**Background**

Builders of press lines, welding cells and handling machines need a six-axis industrial robot arm to fit into their own equipment. They buy it from us as a supplied unit, bolt it down, add their own tooling and keep it running with ordinary fitters. The controller stands in a separate cabinet.

**Goals**

- Carry 10 kg, with its centre of mass up to 100 mm in front of the tool flange.
- Reach 1950 mm from the first axis to the flange.
- Return to a taught point within 0.1 mm, approached from the same side.
- Turn at 130, 90 and 150 °/s or more at base, shoulder and elbow, and at 300 °/s or more in the wrist.
- Swing half a turn either way at the base, so that no sector is dead.
- Tilt the wrist 120° either way with a tool 60 mm wide.
- With the wrist straight, pass the last 750 mm through a 250 mm round opening, at any roll.
- If control is lost at full speed and load, base, shoulder and elbow must stop within 15° past their travel.
- Keep the joint positions with the power off, also during maintenance.

**Constraints**

- Mass under 200 kg.
- Four M16 floor anchors on a 260 mm square. Some customers will mount the arm on a wall and accept less base swing.
- Tool flange to ISO 9409-1-50-4-M6.
- Cabinet supply 220 V, single phase.
- Oil mist, dust and weld spatter. No cable outside the arm ahead of the elbow.
- 300 arms a year. The maker machines and assembles automation equipment. It has no hardened forming or moulding dies, and arms are put together by hand.

---

## What full stretch asks of the joints

The links are 150 mm out to the shoulder, 720 mm of upper arm, then 135 mm up and 985 mm along to the wrist's tilt axis, and 100 mm to the flange. Stretched out, that gives 150 + 720 + √(135² + 985²) + 100 = 1964 mm.

With the load 100 mm off the flange, the payload puts 98 N × 1.91 m = 188 N m on the shoulder. I estimate the links beyond it at 60 kg, centred 0.85 m out: another 500 N m. J2 must therefore hold about 690 N m.

J3 holds the payload (98 N × 1.19 m = 117 N m), forearm and wrist (19 kg × 9.81 × 0.70 m = 130 N m) and some of the elbow: about 260 N m. J1 turns about 120 kg m². Reaching 145 °/s in 0.6 s takes 120 × 4.2 = 500 N m.

| Axis | Needed, N m | Motor × ratio, N m | Usable, rated / peak | Speed |
|---|---|---|---|---|
| J1 | 500 at starts | 6.4 × 120.6 = 772 | 490 / 1225 | 145 °/s |
| J2 | 690 held | 6.4 × 171 = 1094 | 784 / 1960 | 105 °/s |
| J3 | 260 held | 3.2 × 105 = 336, 285 after losses | 285 / 850 | 170 °/s |
| J4 | 21 held | 1.27 × 75 = 95 | 39 / 98 | 370 °/s |
| J5 | 21 held, est. 49 at starts | 0.48 × 100 = 48 | 29 / 56 | 360 °/s |
| J6 | by tool | 0.48 × 62.5 = 30 | 16 / 34 | 520 °/s |

J6 holds 10 kg up to 16 / 98 = 0.16 m off its own axis. J3 has the smallest holding margin of the main axes, 25 of 285 N m on estimated weights. At rest, though, friction helps its motor, which then gives at most 260 / 105 = 2.5 of its 3.2 N m.

## One-sided arm or forked arm

| Choice | Taken | Set aside |
|---|---|---|
| Upper arm | On one side, carried by the reducers' main bearings | Fork: two aligned seats and a second bearing at each joint, in the cables' way |
| J1 drive | Hollow reducer, motor beside it | Motor on the axis: the harness would have to circle the base through 360° |
| Wrist motors | In the fork behind the tilt axis | Motors at the elbow: nested shafts through the tube that carries the leads |

The two wrist motors weigh 1.62 kg and lie 0.76 m from J3 on average. They cost 1.62 × 9.81 × 0.76 = 12 N m of its 285, which I accept.

## Iron below the shoulder, aluminium above it

J2 has 784 − 690 = 94 N m to spare, or 13 kg at the elbow axis. Iron links would use more than that, so every casting that J2 lifts is aluminium. Pedestal and turret stay in ductile iron.

The upper arm is a closed box, 108 mm wide at the waist, 74 mm deep, with 8 mm walls. J1's 490 N m twists it at 490,000 / (2 × 100 × 66 × 8) = 4.6 MPa. The cable window opens the box, so it has round ends, a bead inside and a raised rim outside. With edges 19 mm thick I estimate ±49 MPa there, against a fatigue limit near 55, and a crack would drop the forearm. The rim makes them 31 mm thick. The strip on either side, taken with 30 mm of the side wall, then has a section modulus of 4,010 mm³ instead of 2,740, which leaves 49 × 2,740 / 4,010 = 33 MPa, under the 55 / 1.5 = 37 that I allow. The rim adds 0.24 kg, or 1 N m on J2.

| Pieces | Material | Process | What it asks of the shape |
|---|---|---|---|
| Pedestal, turret | ductile iron | sand cast, milled | draft, stock on faces, cores that can be held |
| Upper arm, elbow housing, forearm tube, fork, tilting body, domed covers | A356-T6 | sand cast, machined | the same |
| J1 gear pair | 42CrMo4 | turned, hobbed, hardened | hob run-out |
| J4 housing, ring, disc and nut, J1 cable tube, trunnion, tool flange | C45 | turned; two journals ground | round forms |
| Bevel shaft | 42CrMo4 | turned, ground | stepped diameters |
| Motor plates, connector plate, battery lid, harness bracket, guards, stop dog | S235 | laser cut, some bent | flat blanks |
| Flat covers | 5052 | laser cut | 3 mm sheet |
| J4 pulley, J5 adapter, bearing seat | 6061-T6 | turned | round forms |
| Cable liner, sleeve, swivels | acetal | turned | smooth bores |
| Battery board | FR4 | etched, soldered | flat board |

At 300 a year, sand patterns suit the hollow links, and no part needs a hard die. Motors, reducers, bearings, belts, seals, plugs and buffers are bought.

## Carrying the forearm at J4

With J1 to J3 starting together, I estimate 410 N m of tilt at J4, and 620 at J3's peak torque. An 80 × 120 × 16 crossed roller bearing, good for 690, takes this instead of the strain-wave unit's own bearing. The two bearings would fight over a few hundredths of a millimetre, so a graded shim is chosen by gauging each arm. That is skilled hand work, accepted for a short joint.

The J4 motor sits 61.8 mm above the axis and drives through a belt. This leaves the centre open for the wrist leads.

## A slim wrist that folds back

A belt under one side cover drives J5. A belt under the other drives J6 through a mitre pair on the tilt axis. Tilting J5 therefore turns J6 slightly, and the controller corrects it.

The fork's web stands 118 mm behind the tilt axis. At 135° of tilt, its upper corner is (118 − 69) × 0.707 = 35 mm from the tool's centreline, and a 63 mm tool needs 31.5. The widest corner of the wrist is √(94² + 45²) = 104 mm from the roll axis.

## Half a turn either way, and still a stop

A fixed lug on the turret can't pass its own stop, so it always loses a sector. I hang a steel dog on the turret instead. The pedestal's post swings it 30° aside until it meets a buffer, just beyond 180° in either direction. In a runaway the dog bends, stops the turret at an estimated 193°, and is replaced. J2 and J3 meet 32 mm polyurethane buffers 3° past their travel. In a full J2 runaway, a 6 mm fillet round the arm's lower stop pad would touch yield, and a cracked pad no longer stops the arm. The fillet is therefore 12 mm: the peak stress goes about with the cube root of the radius, which leaves ∛(6 / 12) = 0.79 of yield. The edge of J2's buffers touches this fillet about 1° early, 2° past the travel.

## Cables that twist instead of bending

Six cables run up a 34 mm lined bore in J1. Two trunks continue through swivels on J2 and J3, under steel guards. Four 5 mm leads go on through J4 and the tube. Cable rated for 360° a metre needs 0.50 m for J1's 180° and has 0.65. J4's 170° needs 0.47 m and has 0.55.

The battery board in the pedestal has two cells, each with its own fuse and diode. One holds the count while the other is changed.

## Building and servicing

1. Fit the J1 reducer and gear to the turret, lower it onto the pedestal, then add cable tube and J1 motor.
2. Hang the upper arm on the J2 reducer.
3. Build the elbow on the bench, gauge the J4 shim, and hang the elbow on the arm.
4. Add J4 ring, tube and finished wrist.
5. Draw the cables down with their plugs on, then latch the contacts into the base sockets.
6. Grease, seal the covers and set the zeros with a pin or key.

Belts are reached through covers and a hatch. Dowels bring a joint that was taken apart back to its zero.

## Against the brief

The changes asked for below aren't in the model that follows. The wrist motors' encoders, the cables' jackets and the proof of the supply hold up its release, and the J1 stops only that of wall-mounted arms.

| Target | Verdict |
|---|---|
| 10 kg, 100 mm off the flange | Met at rest by calculation; starts are to be tested, with J5 at an estimated 49 of 56 N m |
| Reach 1950 mm | Met: 1964 |
| Return within 0.1 mm | To be tested |
| 130 / 90 / 150 °/s, wrist 300 | Met: 145 / 105 / 170, wrist 360 or more |
| Base ±180° | Met on the floor |
| Tilt ±120° with a 60 mm tool | Met: ±135° |
| 250 mm opening over 750 mm | Met: about 210 mm over 835 mm |
| Stop within 15° | To be tested: estimated 13° at J1, 12° at J2 and J3. Missed for J1 on a wall |
| Positions kept | Met while the encoders stay plugged in: two cells. Missed for J5 and J6 when the J4 belt is changed, since their leads must come out; they are then zeroed again. Their motors must get multi-turn encoders that need no battery, at a higher price; it must still be checked that such motors come no more than 3 mm longer than these, which is all the room behind them. J4 is zeroed again in any case, since its belt ties it to its encoder, and so are J5 and J6 when their own belts are changed. The buyers must be asked whether they accept that |
| Under 200 kg | Met: 180 |
| Anchors, flange, supply | Met for the anchors, with 18 mm holes on a 260 mm square, and for the flange, with four M6 on a 50 mm circle. Not shown for the supply: J1 starting while J2 and J3 lift at full speed takes 500 × 2.5 + 690 × 1.8 + 260 × 3.0 = 3.3 kW before losses, and the cabinet's 16 A give 3.5. The draw over a working cycle must be worked out before release, and the 2 kW drives must be rated for a single phase |
| No cable outside ahead of the elbow | Met |
| Mist, dust, spatter | O-rings and bedded covers, and a soft lip ring over the 0.3 mm gap round each cable swivel, which would let mist and dust in; to be tested. Spatter can reach the cables that lie bare on the turret, and the trunks at the open sides of their guards: the jackets of all these must be chosen to bear it. Whether the trunks turn the swivels against the rings' drag is to be tested too |

**Weak spots**

- On a wall the weight of arm and payload puts about 800 N m on J1. The controller must keep it within ±30° of hanging down, where it needs 800 × sin 30° = 400 of 490 N m. No mechanical stop guards that limit. Arms for a wall must get fixed J1 stops that catch the arm within 15° past it, sized for its full speed and also for its fall, which drives it on when it reaches back over the base and points up.
- The J1 gears have 0.16 mm of play between their teeth. Approached from the other side, that is 0.16 / 86.25 / 32.5 × 1964 = 0.11 mm at the flange.
- The wrist axes have controller limits only.

design.py (build123d, millimetres) builds the pieces and their assembly, and ends with product, the parts list, where each made piece names the folder of its shop programs. Its other words: bodies: what moves as one, the first standing still; joins: how the copies of a body hold; joints: a tree, each at 0 in the pose drawn; stops: copies that meet at the end of a range; couples: gears, screws, belts and cables; followers: pushed along until they touch; cables: drawn only; order: each copy with the way it comes from, and how far; show: about six seconds of the product at work; stands: false if it is held, hung or bolted down; mounted: what a wall, door or bench holds; pushed: stays until it is moved on; carries: the load of its use; yearly: how many are made in a year; spec: the ratings, loads, sizes and flows of such a product; drives: what moves each axis; tools: tool points with their payload. Part 1 of 5:

FILE: design.py
import math
from functools import cache
from typing import NamedTuple

from build123d import *


# Six-axis general-purpose arm, 10 kg at 1950 mm. The arm lies in the x-z plane and reaches toward -x.
# The links are parted across y. Castings are drawn with their machining stock, which their make_ functions cut away.


# ---------------------------------------------------------------- kinds of sizes

class Holes(NamedTuple):
    """Holes that go down from their places. A spot is a counterbore (diameter, height) that stands on the place."""
    places: list
    d: float
    depth: float
    kind: str = "clear"  # clear, blind, tapped, tapped through, reamed
    spot: tuple = ()
    pitch: float = 0


class Bore(NamedTuple):
    """A stepped bore that goes down from its place: (diameter, depth, lead-in) for each step."""
    at: Location
    steps: list


class Flat(NamedTuple):
    """A machined face: all that stands on the plane within a rounded rectangle is cut away."""
    at: Location
    length: float
    width: float
    corner: float
    stock: float = 8


class Notch(NamedTuple):
    """A slot that goes down from its place, and runs out of the piece along x. Without a width it is a zero mark."""
    at: Location
    length: float
    depth: float
    width: float = 0


class Motor(NamedTuple):
    side: float
    flange: float
    length: float
    spigot: float
    spigot_height: float
    pcd: float
    screws: int
    m: int
    shaft: float
    shaft_length: float
    key: tuple  # width, length, depth in the shaft, depth in the hub
    end_thread: int
    power_at: float  # behind the flange
    signal_at: float


class Reducer(NamedTuple):
    """Heights count from the seat of the flange toward the output."""
    flange: float
    flange_height: float
    pcd: float
    screws: int
    m: int
    body: float
    depth: float
    nose: float
    nose_height: float
    output: float
    output_height: float
    output_pcd: float
    output_screws: int
    output_m: int
    output_thread: float
    bore: float
    case_pin: int
    output_pin: int
    sunk: float = 0


class Belt(NamedTuple):
    pitch: float
    width: float
    back: float
    land: float  # inside the pitch line
    tooth: list  # half a tooth: along the belt, depth
    groove: float
    groove_depth: float


def facing(way, x=0, y=0, z=0):
    """A place whose z looks along "+X", "-Y" and so on."""
    normal = Vector(*[(way[1] == name) * (1 if way[0] == "+" else -1) for name in "XYZ"])
    return Plane((x, y, z), x_dir=(0, 1, 0) if way[1] == "X" else (1, 0, 0), z_dir=normal).location


def polar(radius, angle):
    return radius * math.cos(math.radians(angle)), radius * math.sin(math.radians(angle))


def ring(at, pcd, count, start=0):
    return [at * Pos(*polar(pcd / 2, start + 360 * k / count)) for k in range(count)]


def grid(at, xs, ys):
    return [at * Pos(x, y) for x in xs for y in ys]


def raised(places, height):
    return [place * Pos(0, 0, height) for place in places]


def flipped(places):
    return [place * Rot(180, 0, 0) for place in places]


def case_ring(unit, at=Location()):
    return ring(at, unit.pcd, unit.screws, 180 / unit.screws)


def output_ring(unit, at=Location()):
    return ring(at * Pos(0, 0, unit.output_height), unit.output_pcd, unit.output_screws, 15)


def case_dowel(unit, at=Location()):
    """The hole of the dowel that clocks a reducer's case; it lies between two screws."""
    return dowel_hole(at * Pos(-unit.pcd / 2, 0), unit.case_pin)


def output_dowel(unit, at=Location()):
    place = at * Rot(0, 0, 15 - 180 / unit.output_screws) * Pos(unit.output_pcd / 2, 0, unit.output_height)
    return dowel_hole(place * Rot(180, 0, 0), unit.output_pin)


def dowel_hole(place, d):
    """The place's x lies on the line to the spigot that centres the joint."""
    return Holes([place], d, DOWEL_SEAT[d], "reamed")


def beyond(angles, along, flank, centre=(0, 0)):
    """The seats of the two buffers that a pad's flanks meet just outside its travel, so far along the pad. Each looks at the pad along its z."""
    seats = []
    for side, angle in ((-1, min(angles) - OVERRUN), (1, max(angles) + OVERRUN)):
        out, aside = Vector(polar(1, angle)), Vector(polar(1, angle + side * 90))
        at = Vector(centre) + out * along + aside * (flank + BUMPER_LENGTH)
        seats.append(Plane((at.X, BUMPER_Y, at.Y), x_dir=(out.X, 0, out.Y), z_dir=(-aside.X, 0, -aside.Y)).location)
    return seats


def seat_cut(seat):
    """The cutter's pass along a buffer's seat."""
    start, top = (seat * Pos(-STOP_LUG_WIDTH / 2, 0, SEAT_CUTTER / 2)).position, STOP_LUG_Y + 1
    return Notch(Plane((start.X, top, start.Z), x_dir=Plane(seat).x_dir, z_dir=(0, 1, 0)).location, STOP_LUG_WIDTH, top - BUMPER_Y + BUMPER_D / 2 + 1, SEAT_CUTTER)


def round_flat(at, d, stock=4):
    return Flat(at, d, d, d / 2, stock)


def motor_ring(motor, at=Location()):
    return ring(at, motor.pcd, motor.screws, 45)


def sealed(unit, depth, o_ring):
    """The pilot of a carrier, with the recess of an O-ring in its floor."""
    return [(unit.output, depth, LEAD), (o_ring + 2 * CORD, depth + CORD_RECESS, 0)]


def pitch_radius(belt, teeth):
    return teeth * belt.pitch / (2 * math.pi)


def belt_span(belt, first, second, teeth):
    """The distance between two pulleys at which a belt of so many teeth is tight."""
    r1, r2, span = pitch_radius(belt, first), pitch_radius(belt, second), teeth * belt.pitch / 2
    for _ in range(8):
        slant = math.asin((r1 - r2) / span)
        span = (teeth * belt.pitch - r1 * (math.pi + 2 * slant) - r2 * (math.pi - 2 * slant)) / (2 * math.cos(slant))
    return span


# ---------------------------------------------------------------- standards

PITCH = {3: 0.5, 4: 0.7, 5: 0.8, 6: 1, 8: 1.25, 10: 1.5, 12: 1.75, 16: 2}
CLEAR = {3: 3.4, 4: 4.5, 5: 5.5, 6: 6.6, 8: 9, 10: 11, 16: 18}
HEAD = {3: 5.5, 4: 7, 5: 8.5, 6: 10, 8: 13, 10: 16}
SOCKET = {3: 2.5, 4: 3, 5: 4, 6: 5, 8: 6, 10: 8}
WASHERS = {3: (7, 0.5, 0.7), 5: (10, 1, 1.2), 6: (11, 1.6, 1.6), 8: (15, 1.6, 2), 10: (20, 2, 2.5)}  # captive pair: diameter, plain, spring
DRILL_POINT = 140
LEAD = 0.5  # lead-in on bores and spigots
FIT, MILLED_FIT = 0.04, 0.08  # comes off a turned spigot, and off a milled one
PRESS, BOND = 0.02, 0.05  # a ground seat grips a thin bearing's inner ring; the outer ring slides in, and is set with retaining compound
DRAFT = 1
STOCK = 3
CORD, CORD_GROOVE, CORD_RECESS = 1.5, 2.1, 1.15  # O-rings are squeezed 18% in the chamfer of a pilot bore, 23% in a recess under a carrier
J1_FACE_RING, ARM_FACE_RING = 108, 41  # inside the carriers' screws
COVER = 3  # every cover, hatch, lid and plate that closes a casting is bedded on silicone flange sealant, and so are its screws
PLUG_M, PLUG_PITCH, PLUG_SPOT = 10, 1, 16  # ISO 9974
PANEL_M, PANEL_PITCH, COUPLING, PANEL_FLANGE = (32, 25), 1.5, (36, 26), (40, 32)  # the harness sockets: power is the larger, so that the plugs can't be swapped
DOWEL, DOWEL_LENGTH, DOWEL_SEAT = 6, {3: 10, 4: 20, 6: 12, 8: 20}, {3: 6, 4: 6, 6: 6, 8: 10}  # by diameter
DOWEL_TIGHT = {3: 0.025, 4: 0.03, 6: 0.03, 8: 0.035}  # what a shank is over its reamed hole
DOWEL_PLAY, DOWEL_LAND, DOWEL_FLANK = 0.02, 0.2, 60  # a diamond head: what comes off its diameter, its lands as a share of that, and the angle between its flanks
MARK = 4  # the zero marks lie on the far side: at an axis's zero, a key or pin of this size lies in both its links
STOP_PIN, STOP_LENGTH, STOP_M, STOP_THREAD, STOP_HEAD = 20, 40, 16, 22, (30, 14)  # shoulder screw ISO 7379
BUFFER_D, BUFFER_HEIGHT, STOP_BOSS = 36, 21, 19  # a polyurethane sleeve on that screw
SWING_PLATE, STOP_PLAY = 20, 1.5  # the stop dog's plate, and its play under that screw's head: it is rolled up to 1.3 over (EN 10029), and painted
STOP_SUNK = STOP_LENGTH - SWING_PLATE - STOP_PLAY
# At full speed and load J2 brings 200 J to a buffer, its fall included, and J3 130 J: 34 kN over 19 mm, and 25 kN over 17. The lugs bear that at 120 MPa in iron and 95 in aluminium.
BUMPER_D, BUMPER_LENGTH, BUMPER_M, BUMPER_STUD, BUMPER_Y = 32, 32, 8, 16, 79  # polyurethane buffers on studs
STOP_LUG_WIDTH, STOP_LUG_THICK, STOP_LUG_Y, SEAT_CUTTER = 36, 28, 94, 12  # the cast lug behind each of them
FAR_Y = 64  # seats of the guards and sockets on the turret and the elbow
GRIP_FLANGE, GRIP_LIP, GRIP_SQUEEZE = 3, 1, 0.4  # of the rubber bushes that hold the harness

# ---------------------------------------------------------------- axes and pose

SHOULDER_OUT, SHOULDER_UP = 150, 462
UPPER_ARM = 720
ELBOW_UP = 135
FOREARM = 985
FLANGE_OUT = 100
FOOT_TURN, LEAN, RISE, ROLL, TILT_UP = -39, 24.5, 28, 7, 27
TRAVEL = {"J1": (-180, 180), "J2": (-140, 60), "J3": (-80, 155), "J4": (-170, 170), "J5": (-135, 135), "J6": (-360, 360)}
OVERRUN = 3  # the buffers of the first three axes are met so far outside the travel; the edge of J2's touches the fillet of the arm's lower pad about 1 sooner
SWING_BEARING = 90  # direction of the first axis's stop dog; at zero it stands opposite the pedestal's post

BASE = Rot(0, 0, FOOT_TURN)
ARM = Pos(-SHOULDER_OUT, 0, SHOULDER_UP) * Rot(0, LEAN, 0)
ELBOW = ARM * Pos(0, 0, UPPER_ARM) * Rot(0, RISE - LEAN, 0)
FORE = ELBOW * Pos(0, 0, ELBOW_UP) * Rot(ROLL, 0, 0)
WRIST = FORE * Pos(-FOREARM, 0, 0)
TILT = WRIST * Rot(0, TILT_UP, 0)

# ---------------------------------------------------------------- bought drives

WRIST_KEY, WRIST_KEY_AT = (3, 12, 1.8, 1.4), 7  # the size that the 40 mm motors come with, on every 8 mm shaft; its middle from the end of a pulley's hub
SERVO_130 = Motor(130, 12, 150, 110, 6, 145, 4, 8, 22, 55, (6, 32, 3.5, 2.8), 6, 91, 180)
SERVO_80 = Motor(80, 8, 140, 70, 4, 90, 4, 5, 19, 35, (6, 20, 3.5, 2.8), 6, 70, 122)
SERVO_60 = Motor(60, 7, 128, 50, 3, 70, 4, 5, 14, 30, (5, 20, 3, 2.3), 0, 55, 100)
SERVO_40 = Motor(40, 5, 110, 30, 2.5, 46, 2, 4, 8, 25, WRIST_KEY, 0, 40, 88)
BRAKE_D, BRAKE_LENGTH, ENCODER_D, ENCODER_LENGTH = 90, 18, 68, 24  # the round rear of the large motors
MOTOR_SOCKET, MOTOR_SOCKET_OUT, ENCODER_SOCKET, ENCODER_SOCKET_OUT = 32, 86, 16, 62
SMALL_SOCKET, SMALL_PLUG = 4, 12  # heights of the small motors' sockets, and of the plugs in them
LATCH_HALF, LATCH_THICK, LATCH_WIDTH, LATCH_BARB, LATCH_AT = 6, 1, 8, 0.5, 1.5  # a latch on either side of each plug catches so far below the socket's face

J1_UNIT = Reducer(222, 22, 208, 8, 8, 182, 28, 182, 40, 150, 45, 129, 9, 10, 20, 50, 6, 8)
J2_UNIT = Reducer(190, 20, 175, 16, 8, 160, 26, 160, 36, 130, 44, 108, 12, 10, 18, 32, 6, 8)
J3_UNIT = Reducer(158, 17, 144, 16, 6, 130, 24, 126, 32, 110, 41, 88, 9, 10, 18, 32, 6, 8, 6.5)
J4_UNIT = Reducer(115, 9, 102, 12, 4, 90, 27.5, 90, 18, 76, 21, 57, 12, 4, 7, 36, 4, 4)
WRIST_UNIT = Reducer(84, 7, 74, 12, 3, 64, 19, 64, 17, 54, 20, 40, 12, 3, 5.5, 8.1, 3, 3)
GENERATOR = (40, -4, 1.95)  # the wave generator on the wrist units' input
J1_RATIO, J2_RATIO, J3_RATIO, J4_RATIO, J5_RATIO, J6_RATIO = 32.5, 171, 105, 50, 80, 50

HTD_3M = Belt(3, 9, 0.8, 0.38, [(0.35, 1.15), (0.65, 0.94), (0.88, 0.55), (1, 0)], 2, 1.3)
HTD_5M = Belt(5, 9, 1.17, 0.57, [(0.58, 1.94), (1.07, 1.6), (1.44, 0.97), (1.55, 0)], 3.2, 2.2)
PULLEY_HUB, PULLEY_FLANGE, PULLEY_FACE = 7.5, 1.2, 10.3
PULLEY_LENGTH = PULLEY_HUB + 2 * PULLEY_FLANGE + PULLEY_FACE
PULLEY_MIDDLE = PULLEY_HUB + PULLEY_FLANGE + PULLEY_FACE / 2
SET_SCREW = 4

# ---------------------------------------------------------------- pedestal

FOOT, FOOT_HEIGHT, FOOT_PAD, FOOT_RELIEF = 316, 25, 70, 3
ANCHOR_PITCH, ANCHOR_M, ANCHOR_SEAT = 260, 16, 23  # four M16 anchors on a 260 square
CONE_LOW, CONE_HIGH, PEDESTAL_TOP, PEDESTAL_WALL, PEDESTAL_ROOF = 147, 122, 198, 10, 177
PLUG_BOX_OUT, PLUG_BOX_HALF, PLUG_BOX_TOP = 161, 82, 139
PLUG_WINDOW_HALF, PLUG_WINDOW, PLATE_SUNK = 51, (40, 116), 15  # the sockets' levers swing out over the rim of the box
STOP_BOX_OUT, STOP_BOX_HALF, STOP_BOX = 186, 50, (72, 195)
STOP_WINDOW_HALF, STOP_WINDOW, STOP_FRAME = 35, (91, 166), 12  # the window opens through the box's far side; the pedestal's wall behind it is closed
STOP_X, STOP_HALF, STOP_TOP = (152, 175), 24, 237
J1_TUBE_D, J1_TUBE_BORE, J1_TUBE_TOP, J1_TUBE_FLANGE, J1_TUBE_FLANGE_HEIGHT = 45, 38, 344, 76, 4
LINER_BORE, LINER_FLANGE = 34, 2
DRAIN_AT, DRAIN_Z, DRAIN_D = (-45, 16), 186, 8  # the first reducer's grease leaves under its carrier
BRACKET_X, BRACKET_Z, BRACKET_WIDTH, BRACKET_FOOT, BRACKET_POINTS = -70, (48, 164), 76, 30, [(-88, -28), (-88, 28)]  # holds the harness
BUNDLE_HOLE, BUNDLE_RING = 40, 11
BUNDLE = [(11, *polar(BUNDLE_RING, 54)), (8, *polar(BUNDLE_RING, 126)), (9, *polar(BUNDLE_RING, 342)), (6, 0, 0), (9, *polar(BUNDLE_RING, 270)),
          (6, *polar(BUNDLE_RING, 198))]  # diameter, x and y on the turret: power and signal of the two trunks, of J1 and of J2
SLACK_LOOP = [(-25, 0, 80), (-16, -100, 60), (82, -82, 52), (106, 4, 52), (0, 0, 52)]  # corners of the bundle in the pedestal
LID_Y, LID_Z, LID_SIZE, LID_THICK, LID_WINDOW = 146, 88, (112, 84), 4, (84, 60)  # the battery's own lid
PLATE_SIZE, PLATE_CORNER, PLATE_THICK, PLATE_SIDES = (148, 106), 10, 5, 32  # the two sockets stand upright, side by side
SOCKET_FLANGE, SOCKET_WALL, SOCKET_CUT, SOCKET_PITCH = (93, 43, 4), (73, 43, 27), (65, 35), (83, 32)  # housing size 10B, EN 175301-801
LEVER_WIDTH, LEVER_PIVOT, LEVER_GRIP, LEVER_THICK = 57, (22, 15), (52, 26), 2  # its two locking levers, shut: over their sides, then along and above the flange
BOARD_SIZE, BOARD_THICK, BOARD_GAP, BOARD_PITCH = (78, 54), 1.6, 10, (70, 46)
CELLS_AT, CELL_PEGS, CELL_PEG = [(-26, 16), (-26, -3)], [(2.75, 6), (49.25, -6)], 2.6  # the cells' holders
BOARD_PLUG_AT, BOARD_PLUG_PITCH, BOARD_PLUG_HEIGHT = (8, -21), 2.5, 7  # JST XH

PLATE_SEAT = facing("-X", PLATE_SUNK - PLUG_BOX_OUT, 0, sum(PLUG_WINDOW) / 2) * Rot(0, 0, 180)
PLATE_POINTS = grid(Pos(0, 0, PLATE_THICK), (-67.5, 67.5), (-36, 36))
SOCKET_SEATS = [Pos(side * PLATE_SIDES, 0, PLATE_THICK) * Rot(0, 0, -90) for side in (1, -1)]  # power, signal
SOCKET_POINTS = grid(Location(), *[(-pitch / 2, pitch / 2) for pitch in SOCKET_PITCH])
SOCKET_THREADS = Holes([seat * p for seat in SOCKET_SEATS for p in SOCKET_POINTS], 4, PLATE_THICK, "tapped through")
BOARD_POINTS = [(x * BOARD_PITCH[0] / 2, y * BOARD_PITCH[1] / 2) for x in (-1, 1) for y in (-1, 1)]
LID_SEAT = facing("+Y", 0, LID_Y, LID_Z)
LID_POINTS = grid(Location(), (-49, 49), (-24, 24))
LID_POSTS = Holes([Pos(*p, LID_THICK) for p in BOARD_POINTS], 3, LID_THICK, "tapped through")
BOARD_SEAT = LID_SEAT * Pos(0, 0, -BOARD_GAP) * Rot(0, 180, 0)

J1_SEAT_Z = 240
J1_SEAT = facing("-Z", z=J1_SEAT_Z)
FOOT_FACE = Flat(facing("-Z"), 400, 340, 0)
FOOT_CHANNELS = [Flat(facing("-Z", z=FOOT_RELIEF), *size, 0) for size in ((400, FOOT - 2 * FOOT_PAD), (FOOT - 2 * FOOT_PAD, 340))]
PEDESTAL_FACE = Flat(facing("+Z", z=PEDESTAL_TOP), 260, 260, 130)
PLUG_BOX_FACE = Flat(PLATE_SEAT * Pos(0, 0, PLATE_SUNK), 2 * PLUG_BOX_HALF + 20, 170, 0)
PLATE_FACE = Flat(PLATE_SEAT, PLATE_SIZE[0] + 2, PLATE_SIZE[1] + 2, PLATE_CORNER + 1, PLATE_SUNK + 1)
CARRIER_PILOT = Bore(PEDESTAL_FACE.at, sealed(J1_UNIT, PEDESTAL_TOP - J1_SEAT_Z + J1_UNIT.output_height, J1_FACE_RING))
J1_TUBE_SEAT = Bore(facing("-Z", z=PEDESTAL_ROOF - STOCK), [(J1_TUBE_FLANGE + 4, STOCK, 0), (J1_TUBE_D, 24, CORD_GROOVE)])
ANCHOR_HOLES = Holes(grid(Pos(0, 0, ANCHOR_SEAT), *[(-ANCHOR_PITCH / 2, ANCHOR_PITCH / 2)] * 2), CLEAR[ANCHOR_M], ANCHOR_SEAT, spot=(32, 4))
FOOT_DOWELS = Holes(grid(Pos(0, 0, FOOT_HEIGHT), (-104, 104), (-145, 145)), 8, FOOT_HEIGHT)
J1_CARRIER_HOLES = Holes(raised(output_ring(J1_UNIT, J1_SEAT), J1_SEAT_Z - J1_UNIT.output_height - PEDESTAL_ROOF), CLEAR[10], 19, spot=(18, 4))
J1_TUBE_THREADS = Holes(ring(facing("-Z", z=PEDESTAL_ROOF), 62, 4, 45), 4, 10, "tapped")
EARTH_THREAD = Holes([facing("-Z", -65, -65, PEDESTAL_ROOF)], 5, 11, "tapped", (22, 4))  # left bare
PLATE_THREADS = Holes([PLATE_SEAT * p for p in raised(PLATE_POINTS, -PLATE_THICK)], 5, 10, "tapped")
LID_FACE = Flat(LID_SEAT, LID_SIZE[0] + 10, LID_SIZE[1] + 10, 0)
LID_THREADS = Holes([LID_SEAT * p for p in LID_POINTS], 5, 10, "tapped")
BRACKET_THREADS = Holes([facing("-Z", x, y, BRACKET_Z[1]) for x, y in BRACKET_POINTS], 6, 12, "tapped", (26, 4))
BRACKET_HOLES = Holes(raised(BRACKET_THREADS.places, COVER), CLEAR[6], COVER)
BRACKET_EYE = Holes([facing("-X", BRACKET_X, 0, SLACK_LOOP[0][2])], BUNDLE_HOLE, COVER)
BRACKET_LINE = [(BRACKET_X + COVER / 2, BRACKET_Z[0]), (BRACKET_X + COVER / 2, BRACKET_Z[1] - COVER / 2), (BRACKET_X - BRACKET_FOOT, BRACKET_Z[1] - COVER / 2)]
J1_CARRIER_DOWEL = output_dowel(J1_UNIT, J1_SEAT)
J1_DRAIN = Holes([facing("-X", -121, DRAIN_AT[1], DRAIN_Z)], PLUG_M, 10, "tapped", (PLUG_SPOT, 5), PLUG_PITCH)
J1_DRAIN_WAYS = [Holes(J1_DRAIN.places, DRAIN_D, DRAIN_AT[0] - J1_DRAIN.places[0].position.X, "blind"),
                 Holes([Pos(*DRAIN_AT, J1_SEAT_Z - J1_UNIT.output_height - CORD_RECESS)], DRAIN_D - 2, 8, "blind")]
PEDESTAL_MARK = Notch(PEDESTAL_FACE.at * Rot(0, 0, 180) * Pos(CONE_HIGH - 8, 0), 12, 3)

# ---------------------------------------------------------------- turret

SKIRT_R, SKIRT_LOW, RIM_R, RIM_Z, DRUM_R, DRUM_TOP = 118, 200, 144, (250, 265), 127, 334
GEAR_ROOM_R, GEAR_ROOM = 113, (274, 318)
MODULE, PINION_TEETH, WHEEL_TEETH, BACKLASH = 1.5, 31, 115, 0.08
PINION_BEARING = -96  # direction of the motor from the first axis
PINION_X, PINION_Y = polar(MODULE * (PINION_TEETH + WHEEL_TEETH) / 2, PINION_BEARING)
PAD_Z, NECK_R, NECK_LOW, PINION_ROOM = (348, 364), 38, 275, 53
NECK_TAB, NECK_TAB_Z = 32, (302, 315)
CAP_Z, CABLE_CAP_R, CABLE_CAP_PCD = 350, 40, 66  # closes the tube and holds the harness
LUG_X, LUG_OUT, LUG_SIDE, LUG_Z = 68, 143, 32, 262  # the faces take the collar of an eyebolt DIN 580 M12
CHEEK_R, CHEEK_FRONT_R, CHEEK_FRONT, CHEEK_BACK, J2_MOTOR_Y, J2_SEAT_Y = 108, 88, -30, 84, -75, 52
COLUMN = [(-160, 355, 8), (-144, 308, 8), (-112, 282, 8), (-54, 282, 8), (-52, 528, 5), (-85, 528, 5)]
COLUMN_Y = (-20, 64)
COLUMN_POCKET = [(-112, 349, 8), (-64, 349, 8), (-64, 380, 8)]
RIB = [(-50, 330, 4), (92, 330, 4), (84, 382, 10), (-44, 518, 6)]
RIB_Y, RIB_HOLE, RIB_HOLE_AT = (42, 58), 60, (0, 398)
TRUNKS = [(d, x) for d, x, _ in BUNDLE[:2]]  # power and signal: diameter, and x in the tube and the rib
TRUNKS_IN_CLIP, EARTH_LEAD, EARTH_IN_BUSH = (-4.2, 5.6), 4, (2, 10)
GUARD_HEIGHT, GUARD_REACH, GUARD_FOOT, GUARD_OVER, GUARD_WIDTH, GUARD_THICK = 175, 207, 240, 20, 50, 4  # over the trunks' loops
GUARD_CLIP, GUARD_PAD, GUARD_POINTS = 60, 24, grid(Location(), (230,), (-13, 13))
SWING_Y, SWING_Z, SWING, SWING_LEVER = 149, 332, 30, 50  # the stop dog: its seat, its pivot, its swing either way, and how far down its leg meets a buffer
SWING_HUB, SWING_NECK, SWING_TOE = 20, (0, 119.5, 12), (28, 125, 4)  # aside, down from the pivot, radius
DOG = [(-203, 352, 5), (-176, 334, 5), (-150, 380, 5), (-190, 385, 5)]
DOG_HALF, DOG_POINTS = 14, [(-194, 350), (-178, 341)]
MARK_X, MARK_TOP, MARK_HALF, MARK_RECESS = (-168, -144), 620, 6, (15, 608)
J2_PAD_R, J2_PAD_EAR = 68, 12
WHEEL_Z, WHEEL_HUB, WHEEL_SHOULDER = (287, 305), 60 + PRESS, 66
WHEEL_BEARING, WHEEL_BEARING_Z = (60, 78, 10), 314
J1_SEAL, J1_SEAL_Z = (45, 62, 8), 328
SUN_FLANGE, SUN_TOP, SUN_D, SUN_PCD = 92, 290, 68, 80
PINION_HUB, PINION_SPAN, PINION_FACE, PINION_SEAT = 38, (12, 79), 22, 70  # from the motor's flange
INPUT_GEARS = {"J2": (36, 30, 125), "J3": (30, 30, 62)}  # hub, stem, length from the motor's flange
INPUT_WEB = 13

J1_MOTOR = facing("-Z", PINION_X, PINION_Y, PAD_Z[1])
J2_SEAT = facing("+Y", -SHOULDER_OUT, J2_SEAT_Y, SHOULDER_UP)
J2_MOTOR = facing("+Y", -SHOULDER_OUT, J2_MOTOR_Y, SHOULDER_UP) * Rot(0, 0, 90)
SKIRT_FACE = Flat(facing("-Z", z=SKIRT_LOW), 250, 250, 125, 10)
J1_PAD_FACE = Flat(facing("+Z", PINION_X, PINION_Y, PAD_Z[1]), 134, 134, 20, 5)
J2_PAD_FACE = Flat(facing("-Y", -SHOULDER_OUT, J2_MOTOR_Y, SHOULDER_UP), 138, 138, 20, 5)
CHEEK_FACE = Flat(facing("+Y", -SHOULDER_OUT, CHEEK_BACK, SHOULDER_UP), 220, 220, 110, 5)
J1_BORE = Bore(SKIRT_FACE.at, [(J1_UNIT.flange + 2, J1_SEAT_Z - SKIRT_LOW, LEAD), (J1_UNIT.body, GEAR_ROOM[0] + 4 - SKIRT_LOW, CORD_GROOVE)])
WHEEL_BORE = Bore(facing("-Z", z=WHEEL_BEARING_Z), [(WHEEL_BEARING[1] + BOND, WHEEL_BEARING[2] + 1, LEAD), (71, J1_SEAL_Z - WHEEL_BEARING_Z, 0), (J1_SEAL[1], J1_SEAL_Z + J1_SEAL[2] - WHEEL_BEARING_Z, LEAD)])  # the bearing finds its own depth
PINION_BORE = Bore(J1_PAD_FACE.at, [(SERVO_130.spigot, 7, CORD_GROOVE), (PINION_ROOM, PINION_SPAN[1] + 3, 0)])
J2_BORE = Bore(CHEEK_FACE.at, [(J2_UNIT.flange + 2, CHEEK_BACK - J2_SEAT_Y, LEAD), (J2_UNIT.body, CHEEK_BACK - J2_SEAT_Y + J2_UNIT.depth + 2, CORD_GROOVE)])
J2_MOTOR_BORE = Bore(J2_PAD_FACE.at, [(SERVO_130.spigot, 8, CORD_GROOVE)])
J1_CASE_THREADS = Holes(case_ring(J1_UNIT, J1_SEAT), 8, 20, "tapped")
J2_CASE_THREADS = Holes(case_ring(J2_UNIT, J2_SEAT), 8, 18, "tapped")
J1_MOTOR_THREADS = Holes(flipped(motor_ring(SERVO_130, J1_MOTOR)), 8, PAD_Z[1] - PAD_Z[0], "tapped through")
J2_MOTOR_THREADS = Holes(flipped(motor_ring(SERVO_130, J2_MOTOR)), 8, 16, "tapped")
RIM_THREADS = Holes([facing("-Z", *polar(136, a), RIM_Z[0] - 1) for a in (-160, -148, -136, -76, -44, -28, 0, 28, 44, 76, 104, 136)], 6, 18, "tapped through")
LUG_THREADS = {way: Holes([facing(way, x, side * LUG_OUT, LUG_Z) for x in (-LUG_X, LUG_X)], 12, 23, "tapped") for way, side in (("-Y", -1), ("+Y", 1))}
LUG_FACES = {way: [Flat(at, LUG_SIDE + 8, LUG_SIDE + 8, 10.5, STOCK) for at in holes.places] for way, holes in LUG_THREADS.items()}
DOG_HOLES = Holes([facing("-Y", x, -DOG_HALF, z) for x, z in DOG_POINTS], CLEAR[6], 2 * DOG_HALF - 2, "blind")  # they end in the boss of a buffer
MARK_HOLE = Holes([facing("-Y", sum(MARK_X) / 2, -MARK_HALF, 590)], 8, 2 * MARK_HALF)
J1_FILL = Holes([facing("-Y", PINION_X, PINION_Y - NECK_R - 2, 297)], PLUG_M, 16, "tapped through", (PLUG_SPOT, 4), PLUG_PITCH)
J1_VENT = Holes([facing("+Z", *polar(102, -30), DRUM_TOP)], PLUG_M, DRUM_TOP - GEAR_ROOM[1] + 1, "tapped through", (PLUG_SPOT, 3), PLUG_PITCH)
J2_DRAIN = Holes([facing("-Y", -SHOULDER_OUT, CHEEK_FRONT + 1, SHOULDER_UP - 77)], PLUG_M, 20, "tapped", (PLUG_SPOT, 3), PLUG_PITCH)
WHEEL_HOLES = Holes(ring(Pos(0, 0, WHEEL_Z[1]), SUN_PCD, 6), CLEAR[5], WHEEL_Z[1] - SUN_TOP)
J1_CASE_DOWEL, J2_CASE_DOWEL = case_dowel(J1_UNIT, J1_SEAT), case_dowel(J2_UNIT, J2_SEAT)
CABLE_CAP_POINTS = ring(Location(), CABLE_CAP_PCD, 3, 80)
CABLE_CAP_THREADS = Holes(raised(CABLE_CAP_POINTS, CAP_Z), 4, 8.5, "tapped")
TURRET_EARTH = Holes([facing("+Y", -28, RIB_Y[1] - 1, 358)], 5, 11, "tapped", (20, 3))  # left bare
TURRET_MARKS = [Notch(SKIRT_FACE.at * Rot(0, 0, -SWING_BEARING) * Pos(SKIRT_R - 10, 0), 13, 3), Notch(CHEEK_FACE.at * Rot(0, 0, 90) * Pos(CHEEK_R - 16, 0), 19, 3)]
J2_STOP_SEATS = beyond([90 - end for end in TRAVEL["J2"]], 124, 26, (-SHOULDER_OUT, SHOULDER_UP))  # the arm's lower pad meets them
J2_STOP_CUTS, J2_STOP_THREADS = [seat_cut(seat) for seat in J2_STOP_SEATS], Holes(J2_STOP_SEATS, BUMPER_M, BUMPER_STUD + 2, "tapped")
STOP_RIB, STOP_RIB_Y = 52, 80  # ties each lug into the cheek
J2_GUARD = facing("+Y", -SHOULDER_OUT, FAR_Y, SHOULDER_UP) * Rot(0, 0, math.degrees(math.atan2(SHOULDER_UP - RIB_HOLE_AT[1], SHOULDER_OUT + RIB_HOLE_AT[0])))
GUARD_MIDDLE = Pos(GUARD_POINTS[0].position.X - 2, 0)
J2_GUARD_THREADS = Holes([J2_GUARD * p for p in GUARD_POINTS], 6, 12, "tapped")
J2_GUARD_FACE = round_flat(J2_GUARD * GUARD_MIDDLE, 2 * GUARD_PAD + 2)
SWING_ASIDE = SWING_HUB + BUFFER_D / 2
SWING_BUFFER = polar(math.hypot(SWING_LEVER, SWING_ASIDE), SWING - 90 + math.degrees(math.atan2(SWING_ASIDE, SWING_LEVER) - math.asin((SWING_HUB - SWING_NECK[2]) / SWING_NECK[1])))
J1_STOP_POINTS = [(-SWING_BUFFER[0], SWING_Z + SWING_BUFFER[1]), (SWING_BUFFER[0], SWING_Z + SWING_BUFFER[1]), (0, SWING_Z)]  # two buffers and the pivot
J1_STOP_SEATS = Holes([facing("+Y", x, SWING_Y - STOP_SUNK, z) for x, z in J1_STOP_POINTS], STOP_M, STOP_THREAD + 4, "tapped", (STOP_PIN, STOP_SUNK + 1))
J1_STOP_FACE = Flat(facing("+Y", 0, SWING_Y, SWING_Z + SWING_BUFFER[1] / 2), 160, 72, 0)

# ---------------------------------------------------------------- upper arm: z runs from the second axis to the third

ARM_HUBS, ARM_WAIST = (95, 75), 54
ARM_Y, ARM_PARTING, ARM_WALL, ARM_EDGE, ARM_DRAFT = (98, 172), 135, 8, 11, 3  # far side
J2_BOSS_R, J2_BOSS_Y, J3_BOSS_R, J3_BOSS_Y, J3_SEAT_Y = 92, 92, 73, 58, 38
J2_HEAD_Y, J3_HEAD_Y = 116, 104  # seats of the carrier screws
HUB_COVER_Y, HUB_COVERS, HUB_OPENINGS = 180, (152, 132), (132, 112)
SWIVEL_HOLE, SWIVEL_BORE, SWIVEL_COLLAR, SWIVEL_PLAY, SWIVEL_END = 52, 44, (62, 3), 0.3, 2.5  # a ring that turns in each hub cover; the trunks' plugs pass its bore
SWIVEL_CLIP, SWIVEL_GROOVE = 2, (49, 2.15)  # DIN 471
SWIVEL_LIP = (61, 80, 0.5)  # a ring of soft sheet, glued to the cover, closes the play round the collar
SWIVEL_SHARE = 0.8  # of a joint's angle, by which the twisting trunks turn its swivel back
HUB_FLATS = 146  # the vises hold the arm by these flats of the shoulder hub
WINDOW_Z, WINDOW_SIZE, WINDOW_COVER, WINDOW_Y = 380, (52, 150), (80, 180), 188
WINDOW_R, WINDOW_BEAD, WINDOW_BEAD_Y = 25, 11, 157  # round ends, a bead inside the window and a raised rim outside carry the arm's twist past it
LOW_PAD, LOW_PAD_Y = [(-20, 116, 4), (20, 116, 4), (14, 153, 12), (-14, 153, 12)], 70
LOW_PAD_BACKING, LOW_PAD_BACKING_Y = ((-46, 46), (30, 195)), 114  # thickens the wall under the lower pad, down to the hub's plate
HIGH_PAD, HIGH_PAD_Y = [(-31, 600, 8), (0, 604, 15), (31, 600, 8), (29, 622, 6), (-29, 622, 6)], 66

ARM_J2 = facing("+Y", 0, J2_SEAT_Y, 0)
ARM_J3 = facing("+Y", 0, J3_SEAT_Y, UPPER_ARM)
J2_BOSS_FACE = Flat(facing("-Y", 0, J2_BOSS_Y, 0), 190, 190, 95, 5)
J3_BOSS_FACE = Flat(facing("-Y", 0, J3_BOSS_Y, UPPER_ARM), 150, 150, 75, 5)
PAD_FACES = [Flat(facing("-Y", 0, LOW_PAD_Y, 139), 56, 58, 10, 5), Flat(facing("-Y", 0, HIGH_PAD_Y, 608), 84, 46, 10, 5)]
HUB_FACES = [Flat(facing("+Y", 0, HUB_COVER_Y, z), d + 8, d + 8, d / 2 + 4, 5) for z, d in zip((0, UPPER_ARM), HUB_COVERS)]
WINDOW_FACE = Flat(facing("+Y", 0, WINDOW_Y, WINDOW_Z), WINDOW_COVER[0] + 8, WINDOW_COVER[1] + 8, 10, 5)
ARM_GATE_FACE = Flat(facing("-Z", 0, ARM_PARTING, 3 - ARM_HUBS[0]), 60, 78, 0)  # where the runner is cut off
J2_PILOT = Bore(J2_BOSS_FACE.at, sealed(J2_UNIT, J2_SEAT_Y + J2_UNIT.output_height - J2_BOSS_Y, ARM_FACE_RING))
J3_PILOT = Bore(J3_BOSS_FACE.at, [(J3_UNIT.nose + 3, J3_SEAT_Y + J3_UNIT.nose_height + 2 - J3_BOSS_Y, LEAD), *sealed(J3_UNIT, J3_SEAT_Y + J3_UNIT.output_height - J3_BOSS_Y, ARM_FACE_RING)])
J2_CARRIER_HOLES = Holes(raised(output_ring(J2_UNIT, ARM_J2), 20), CLEAR[10], 21, spot=(21, 4))
J3_CARRIER_HOLES = Holes(raised(output_ring(J3_UNIT, ARM_J3), 25), CLEAR[10], 26, spot=(21, 4))
HUB_PORTS = [Holes([facing("+Y", 0, y, z)], PLUG_M, depth, "tapped through", (PLUG_SPOT, 4), PLUG_PITCH) for y, z, depth in ((J2_HEAD_Y, 0, 20), (J3_HEAD_Y, UPPER_ARM, 25))]
HUB_POINTS = [ring(Location(), (cover + opening) / 2, 6, 30) for cover, opening in zip(HUB_COVERS, HUB_OPENINGS)]
WINDOW_POINTS = grid(Location(), (-33, 33), (-70, 0, 70))
HUB_THREADS = Holes([face.at * p for face, points in zip(HUB_FACES, HUB_POINTS) for p in points], 4, 9, "tapped")
WINDOW_THREADS = Holes([WINDOW_FACE.at * p for p in WINDOW_POINTS], 4, 8, "tapped")
LOW_PAD_THREAD = Holes([facing("-Y", 0, LOW_PAD_Y, 147)], 12, 18, "tapped")
LOW_PAD_MARKS = Holes([facing("-Y", x, LOW_PAD_Y, 122) for x in (-9, 9)], 4, 8, "tapped")
HIGH_PAD_THREADS = Holes([facing("-Y", x, HIGH_PAD_Y, 607) for x in (-14.5, 14.5)], 8, 16, "tapped")
J2_CARRIER_DOWEL, J3_CARRIER_DOWEL = output_dowel(J2_UNIT, ARM_J2), output_dowel(J3_UNIT, ARM_J3)
ARM_EARTH = Holes([facing("+Y", 0, J2_HEAD_Y + 4, WINDOW_Z + 38)], 5, 11, "tapped", (20, 4))  # on a boss under the window, past the clip; left bare
J3_MARK_BEARING = 115
ARM_MARKS = [Notch(J2_BOSS_FACE.at * Rot(0, 0, -90) * Pos(J2_BOSS_R - 12, 0), 14, 3), Notch(J3_BOSS_FACE.at * Rot(0, 0, J3_MARK_BEARING) * Pos(J3_BOSS_R - 12, 0), 15, 4)]

# P-clips grip the two trunks on the inside of the window's cover and under each guard
P_CLIP_D = 18  # diameter of the cable, pipe or hose that it holds
P_CLIP_W = 12  # width of the steel band
P_CLIP_T = 0.8  # thickness of the band
P_CLIP_LINER = 1.5  # thickness of the rubber under the band
P_CLIP_BEND = 1.5  # inner radius of the upper leg's bend
P_CLIP_HOLE = 5.3  # screw hole
P_CLIP_HX = 15.0  # from the bundle's axis to the screw
P_CLIP_END = 21.0  # from the bundle's axis to the legs' end
P_CLIP_RUN = 7.49  # straight rubber on the lower leg
P_CLIP_ARC = 297  # how far the rubber goes round the loop
P_CLIP_WIDE = 14.4  # width over the rubber
CLIP_AXIS, CLIP_LEGS = P_CLIP_D / 2 + P_CLIP_LINER + P_CLIP_T, 2 * P_CLIP_T + 0.2

# ---------------------------------------------------------------- elbow: origin on the third axis, the forearm toward -x

BOX_X, BOX_Z, BOX_HALF, BOX_WALL, BOX_EDGE = (-172, 10), (70, 252), 62, 9, 10
WEB, WEB_Y = [(-172, 58, 11), (-45, -38, 12), (-30, 110, 11), (-158, 120, 11)], (-BOX_HALF, 34)
PEAR, PEAR_Y, PEAR_WALL = [(0, 0, 79), (-103, 59, 25), (-108, 12, 14)], -147, 10
PEAR_POINTS = [polar(74, 0), polar(74, 85), (-76, 78), (-119, 35), (-80, -24), polar(74, -88)]
PEAR_SPREAD = 2.5  # the draft, at the parting
ELBOW_DOG, ELBOW_DOG_Y = [(-139, -29, 4), (-70, -38, 4), (-70, 10, 4), (-134, -2, 4)], (-8, 26)
TOP_BOSSES, TOP_BOSS_D, TOP_BOSS_Z = (-108, -43), 26, 270
J4_BOSS_R, J4_BOSS_X, J4_SEAT_X = 71, -203, -181  # the reducer is sunk in the boss
J4_BEARING, J4_ROLLERS, J4_SHOULDERS, J4_DISC = (80, 120, 16), (99, 6.1), (91, 111), 9  # a crossed roller bearing carries the forearm
J4_SHIM = (80.2, 90, 0.5)  # under the bearing's inner ring; its thickness is chosen at assembly
J4_NUT_M, J4_NUT_PITCH, J4_NUT_BORE, J4_NUT_RELIEF, J4_FLOOR = 122, 1, 104, 122.4, 25
J4_RING_D, J4_RING_WIDTH, J4_HOUSING_END, J4_RING_X, TUBE_PILOT, PILOT_HEIGHT = 132, 13, -233.5, (-236, -250), 90, 4
J3_MOTOR_Y, CABLE_WAY = -2, [(-152, 66, 10), (-108, 26, 10), (-60, 110, 10), (-148, 110, 10)]
REAR_OPENING_HALF, REAR_OPENING = 51, (108, 229)
REAR_COVER_SIZE, REAR_COVER_Z, REAR_COVER_HEIGHT, REAR_COVER_SLOPE, REAR_COVER_WALL = (118, 145), 168.5, 54, 13, 4
J4_TEETH, J4_BELT_TEETH = (36, 24), 55
J4_SPAN = belt_span(HTD_5M, *J4_TEETH, J4_BELT_TEETH)
LEDGE_X, J4_PLATE_SIZE, J4_PLATE_THICK, J4_PULLEY_GAP = -105, (92, 60), 8, 9
TONGUE_R, TONGUE_HOLE, SLEEVE_LEADS = 18, 22, [(4, -4), (-4, -4), (-4, 4), (4, 4)]  # the plate's tongue holds the wrist leads
DRAW_Y, DRAW_Z = 36, (232, 250)  # a screw through the roof draws the belt tight
BELT_HATCH_AT, BELT_HATCH, BELT_WINDOW = (-134, 180), (54, 100), (32, 76)  # over the belt's free span
J3_GUARD_BEARING = 108
J4_INPUT_D, J4_INPUT_END, J4_INPUT_BORE, J4_INPUT_PCD = 42, -33.5, 29, 35.5
J4_PULLEY_WEB, J4_PULLEY_FACE, J4_PULLEY_BARREL = 5, 12, 48
SLEEVE_D, SLEEVE_BORE, SLEEVE_SEAT, SLEEVE_END, SLEEVE_FLANGE, SLEEVE_FLANGE_THICK = 27, 23, 28, -110, 46, 3
SLOT_TRAVEL, J4_SLOT = 4, 5.8

J3_SEAT = facing("+Y", 0, J3_SEAT_Y, 0)
J3_MOTOR = facing("+Y", 0, J3_MOTOR_Y, 0) * Rot(0, 0, 210)
J4_SEAT = facing("-X", J4_SEAT_X, 0, ELBOW_UP)
J4_LEDGE = facing("+X", LEDGE_X, 0, ELBOW_UP + J4_SPAN)
J4_MOTOR = facing("-X", LEDGE_X + J4_PLATE_THICK, 0, ELBOW_UP + J4_SPAN) * Rot(0, 0, 90)
J4_BELT_X = LEDGE_X + J4_PLATE_THICK - J4_PULLEY_GAP - PULLEY_MIDDLE
J4_PULLEY_LENGTH = round(J4_BELT_X + J4_PULLEY_FACE / 2 - J4_SEAT_X + J4_INPUT_END)
REAR_SEAT = facing("+X", BOX_X[1], 0, REAR_COVER_Z)
REAR_FACE = Flat(facing("+X", BOX_X[1], 0, 176), 150, 180, 10)
LEDGE_FACE = Flat(J4_LEDGE, J4_PLATE_SIZE[0] + 4, J4_PLATE_SIZE[1] + 3, 10.5, 5)
PEAR_FACE = Flat(facing("-Y", -24, PEAR_Y, 2), 220, 176, 10, 5)
J3_MOTOR_FACE = Flat(facing("-Y", 0, J3_MOTOR_Y, 0), 118, 118, 59, 5)
J3_FACE = Flat(J3_SEAT, 166, 166, 83, 28)
J4_FACE = Flat(facing("-X", J4_BOSS_X, 0, ELBOW_UP), 146, 146, 73)
J3_BORE = Bore(J3_SEAT, [(J3_UNIT.body, J3_UNIT.depth + 1, CORD_GROOVE)])
J3_MOTOR_BORE = Bore(J3_MOTOR_FACE.at, [(SERVO_80.spigot, 17, CORD_GROOVE)])
J4_BORE = Bore(J4_FACE.at, [(J4_BEARING[1], J4_SEAT_X - J4_BOSS_X, LEAD), (J4_UNIT.body, J4_SEAT_X - J4_BOSS_X + J4_UNIT.depth + 1.5, LEAD)])
J3_CASE_THREADS = Holes(case_ring(J3_UNIT, J3_SEAT), 6, 16, "tapped")
J3_MOTOR_THREADS = Holes(flipped(motor_ring(SERVO_80, J3_MOTOR)), 5, 9.5, "tapped")
J3_DRAIN = Holes([facing("+X", PEAR[0][2] - 1, 7, 0)], PLUG_M, 10, "tapped", (PLUG_SPOT, 5), PLUG_PITCH)  # between motor and reducer
J3_DRAIN_WAY = Holes(J3_DRAIN.places, 6, PEAR[0][2] + 1 - SERVO_80.spigot / 2)
J4_CASE_THREADS = Holes(case_ring(J4_UNIT, J4_SEAT), 4, 12, "tapped")
J3_CASE_DOWEL, J4_CASE_DOWEL = case_dowel(J3_UNIT, J3_SEAT), case_dowel(J4_UNIT, J4_SEAT)
PEAR_THREADS = Holes([facing("-Y", x, PEAR_Y, z) for x, z in PEAR_POINTS], 4, 11, "tapped")
REAR_POINTS = grid(Location(), (-22, 22), (-66, 66))
REAR_THREADS = Holes([REAR_SEAT * p for p in REAR_POINTS], 4, 8, "tapped")

REAR_COVER_HOLES = Holes(raised(REAR_POINTS, 13), CLEAR[4], 13, spot=(8, REAR_COVER_HEIGHT - 13))
J4_PLATE_POINTS = grid(Location(), (-36, 36), (-15, 15))
LEDGE_THREADS = Holes([J4_LEDGE * p for p in J4_PLATE_POINTS], 5, 11, "tapped through")
J4_PLATE_THREADS = Holes(motor_ring(SERVO_60, Pos(0, 0, J4_PLATE_THICK)), 5, J4_PLATE_THICK, "tapped through")
TOP_THREADS = Holes([facing("+Z", x, 0, TOP_BOSS_Z) for x in TOP_BOSSES], 8, 14, "tapped")
BELT_PORT = Holes([facing("-X", -184, 0, 222)], 8, 22, "tapped through", (17, 4))
ELBOW_SOCKETS = [Holes([facing("+Y", x, FAR_Y, z)], m, 12, "tapped through", pitch=PANEL_PITCH) for m, (x, z) in zip(PANEL_M, ((-78, 122), (-66, 164)))]
J3_STOP_SEATS = beyond([end - 90 for end in TRAVEL["J3"]], 111, 39.5)  # the arm's upper pad meets them
J3_STOP_CUTS, J3_STOP_THREADS = [seat_cut(seat) for seat in J3_STOP_SEATS], Holes(J3_STOP_SEATS, BUMPER_M, BUMPER_STUD + 2, "tapped")
STOP_BACKING, STOP_BACKING_Y = ((-57, 4), (84, 152)), 38  # thickens the wall under the rear lug, down to the floor
J3_GUARD = facing("+Y", 0, FAR_Y, 0) * Rot(0, 0, -J3_GUARD_BEARING)
J3_GUARD_THREADS = Holes([J3_GUARD * p for p in GUARD_POINTS], 6, 12, "tapped through")
BELT_HATCH_SEAT = facing("+Y", BELT_HATCH_AT[0], FAR_Y, BELT_HATCH_AT[1])
BELT_HATCH_POINTS = grid(Location(), (-21.5, 21.5), (-32, 32))
BELT_HATCH_THREADS = Holes([BELT_HATCH_SEAT * p for p in BELT_HATCH_POINTS], 4, 10, "tapped")
ELBOW_FAR_FACES = [*[round_flat(socket.places[0], flange + 5) for socket, flange in zip(ELBOW_SOCKETS, PANEL_FLANGE)], round_flat(J3_GUARD * GUARD_MIDDLE, 2 * GUARD_PAD + 2),
                   Flat(BELT_HATCH_SEAT, BELT_HATCH[0] + 4, BELT_HATCH[1] + 4, 8.5, 4)]
DRAW_HOLE = Holes([facing("+Z", LEDGE_X + J4_PLATE_THICK / 2, DRAW_Y, DRAW_Z[1])], CLEAR[4], DRAW_Z[1] - DRAW_Z[0] + 5, spot=(9, 3))
DRAW_THREAD = Holes([facing("+Y", DRAW_Y, J4_PLATE_SIZE[1] / 2, J4_PLATE_THICK / 2)], 4, 12, "tapped through")
ELBOW_MARK = Notch(facing("+Y", 0, BOX_HALF + 1, 0) * Rot(0, 0, 180 - J3_MARK_BEARING) * Pos(-96, 0), 16, 4)
TOOLING_HOLES = Holes([facing("+Y", x, WEB_Y[1], z) for x, z in ((-106, 27), (-96, 49))], 6, 11, "tapped through")  # hold the casting on the mill, and are then closed
J4_HOUSING_HOLES = Holes(raised(case_ring(J4_UNIT), J4_FLOOR), CLEAR[4], J4_FLOOR - J4_UNIT.flange_height)
J4_HOUSING_DOWEL = case_dowel(J4_UNIT, Pos(0, 0, J4_FLOOR))._replace(depth=J4_HOUSING_HOLES.depth + 1)
J4_BEARING_Z = (J4_UNIT.output_height + J4_DISC, J4_UNIT.output_height + J4_DISC + J4_BEARING[2])
DISC_FRONT = J4_BEARING_Z[0] - J4_SHIM[2]
J4_HOUSING_FRONT, J4_NUT_FRONT = J4_SEAT_X - J4_HOUSING_END, J4_SEAT_X - J4_RING_X[0]
J4_THREAD_START = J4_BEARING_Z[1] + 1.5 * J4_NUT_PITCH
J4_NUT_HOLES = Holes(ring(Pos(0, 0, J4_NUT_FRONT), 112, 4), 4, 5, "blind")  # for the pin spanner
J4_HOUSING_MARK = Notch(Pos(J4_RING_D / 2, 0, J4_HOUSING_FRONT), 3, 5)
J4_PULLEY_HOLES = Holes(ring(Pos(0, 0, J4_PULLEY_WEB), J4_INPUT_PCD, 6), CLEAR[3], J4_PULLEY_WEB)

# ---------------------------------------------------------------- forearm tube and wrist fork (the fork's origin is on the fifth axis)

TUBE_D, TUBE_BORE, TUBE_FLANGE, TUBE_FLANGE_D, TUBE_PCD = 86, 72, 14, 134, 112
FORK_END, FORK_R, FORK_HALF, FORK_GAP, FORK_WEB, FORK_PILOT = 330, 68, 62, 44, 118, 80  # a tool as wide as the flange clears the web
FORK_ROOM_X, FORK_ROOM_HALF, FORK_ROOM_Z = (FORK_WEB + 8, 312), 51, 60
TUBE_END, TUBE_END_FLANGE, TUBE_END_SIZE = FORK_END - FOREARM, 13, (112, 138)
HATCH_X, HATCH_SIZE, HATCH_Z, HATCH_OPENING = 233, (166, 100), 70, (134, 62)
SIDE_COVER_END, SIDE_COVER_HEIGHT, SIDE_COVER_RIM, SIDE_COVER_TOP, SIDE_COVER_WALL, SIDE_SCREW_R = 321, 32, 5, 45, 4, 61.5
SCALLOPS, SCALLOP_WIDTH, SCALLOP_R, SCALLOP_FLOOR = (157.5, 202.5), 24, 50, 16  # between the nose screws
WRIST_TEETH, WRIST_HUBS, WRIST_BELT_TEETH = (30, 24), (20, 18), (154, 200)
J5_SPAN, J6_SPAN = (belt_span(HTD_3M, *WRIST_TEETH, teeth) for teeth in WRIST_BELT_TEETH)
WRIST_PLATE_SIZE, WRIST_PLATE_THICK, MOTOR_WINDOW, WRIST_PULLEY_Y = (56, 74), 5, (62, 46), 67
J5_SEAT_Y, ADAPTER_D, ADAPTER_FLANGE, CAP_D, CAP_FLANGE, CAP_THICK = -47, 86, 106, 70, 90, 4

TUBE_REAR = facing("+X", J4_RING_X[1])
TUBE_FRONT = facing("-X", TUBE_END)
FORK_REAR = facing("+X", FORK_END)
TUBE_FACES = [Flat(at * Pos(0, 0, PILOT_HEIGHT), 100, 100, 50) for at in (TUBE_REAR, TUBE_FRONT)]
TUBE_REAR_HOLES = Holes(ring(TUBE_REAR, TUBE_PCD, 8, 22.5), CLEAR[8], TUBE_FLANGE + STOCK)
FORK_POINTS = grid(Location(), (-42, 42), (-56, 56))
TUBE_FRONT_HOLES = Holes([TUBE_FRONT * p for p in FORK_POINTS], CLEAR[8], TUBE_END_FLANGE + STOCK)
TUBE_BACK_FACE = 47  # the screws' seats lie outside this
TUBE_DOWELS = [Holes([facing(way, x, 0, TUBE_PCD / 2)], DOWEL, 7, "reamed") for way, x in (("+X", J4_RING_X[1]), ("-X", TUBE_END))]
RING_SEAT = facing("-X", J4_SEAT_X)
RING_FRONT = J4_SEAT_X - J4_RING_X[1]
SLEEVE_TOP = RING_FRONT - PILOT_HEIGHT - LEAD
SLEEVE_THREADS = Holes(ring(Pos(0, 0, SLEEVE_TOP), 38, 3), 3, 7, "tapped")
SLEEVE_HOLES = Holes(raised(SLEEVE_THREADS.places, SLEEVE_FLANGE_THICK), CLEAR[3], SLEEVE_FLANGE_THICK)
RING_THREADS = Holes(ring(Pos(0, 0, RING_FRONT), TUBE_PCD, 8, 22.5), 8, J4_RING_WIDTH, "tapped through")
RING_SUNK = 10  # the seats of the ring's screws
RING_HOLES = Holes(raised(output_ring(J4_UNIT), SLEEVE_TOP - RING_SUNK - J4_UNIT.output_height), CLEAR[4], SLEEVE_TOP - RING_SUNK - DISC_FRONT, spot=(7.5, RING_SUNK))
RING_REAR = DISC_FRONT + 0.3  # the journal is shorter than bearing and shim, so that the screws clamp the inner ring
J4_OUTPUT_DOWEL = output_dowel(J4_UNIT, Pos(0, 0, RING_REAR - J4_UNIT.output_height))
DISC_WEB = DISC_FRONT - J4_UNIT.output_height
DISC_HOLES = Holes(raised(output_ring(J4_UNIT), DISC_WEB), CLEAR[4], DISC_WEB)
DISC_DOWEL = Holes(raised(flipped(output_dowel(J4_UNIT).places), DISC_WEB), J4_UNIT.output_pin, DISC_WEB + 1, "reamed")
RING_MARK = Notch(Pos(J4_RING_D / 2, 0, RING_FRONT), 3, J4_RING_WIDTH + 1)
RING_DOWEL = dowel_hole(Rot(0, 0, -90) * Pos(TUBE_PCD / 2, 0, RING_FRONT), DOWEL)

FORK_SIDES = {way: Flat(facing(way, 131, side * FORK_HALF, 0), 416, 156, 0) for way, side in (("-Y", -1), ("+Y", 1))}
FORK_REAR_FACE = Flat(FORK_REAR, 140, 150, 0)
HATCH_FACES = {way: Flat(facing(way, HATCH_X, 0, side * HATCH_Z), HATCH_SIZE[0] + 12, HATCH_SIZE[1] + 12, 0) for way, side in (("+Z", 1), ("-Z", -1))}
HATCH_POINTS = grid(Location(), (-61, 5.5, 72), (-41, 41))
HATCH_THREADS = {way: Holes([face.at * p for p in HATCH_POINTS], 6, 13, "tapped through") for way, face in HATCH_FACES.items()}
SIDE_POINTS = [Pos(*polar(SIDE_SCREW_R, a)) for a in (135, 180, 225)] + grid(Location(), (12, 104, 196, 288), (-SIDE_SCREW_R, SIDE_SCREW_R)) + grid(Location(), (SIDE_COVER_END - 6.5,), (-31, 31))
SIDE_SEATS = {way: facing(way, 0, side * FORK_HALF, 0) for way, side in (("-Y", -1), ("+Y", 1))}
SIDE_THREADS = {way: Holes([at * p for p in SIDE_POINTS], 4, 11.5, "tapped") for way, at in SIDE_SEATS.items()}
SIDE_COVER_HOLES = Holes(raised(SIDE_POINTS, 6), CLEAR[4], 6, spot=(8, 18))
CHEEK_BORES = {way: Bore(SIDE_SEATS[way], [(d, FORK_HALF - FORK_GAP + 1, LEAD)]) for way, d in (("-Y", ADAPTER_D), ("+Y", CAP_D))}
CHEEK_POINTS = {way: ring(Location(), d - 10, 6, 30) for way, d in (("-Y", ADAPTER_FLANGE), ("+Y", CAP_FLANGE))}
CHEEK_THREADS = {way: Holes([SIDE_SEATS[way] * p for p in points], 4, 10, "tapped") for way, points in CHEEK_POINTS.items()}
CHEEK_FLANGE_HOLES = {way: Holes(raised(points, CAP_THICK), CLEAR[4], CAP_THICK) for way, points in CHEEK_POINTS.items()}
MOTOR_SEATS = {way: SIDE_SEATS[way] * Pos(span, 0, 0) for way, span in (("-Y", J5_SPAN), ("+Y", J6_SPAN))}
MOTOR_WINDOWS = {way: Flat(at * Pos(5, 0, FORK_ROOM_HALF - FORK_HALF - 1), *MOTOR_WINDOW, 6.5, 13) for way, at in MOTOR_SEATS.items()}
WRIST_PLATE_POINTS = grid(Location(), (-16, 16), (-30, 30))
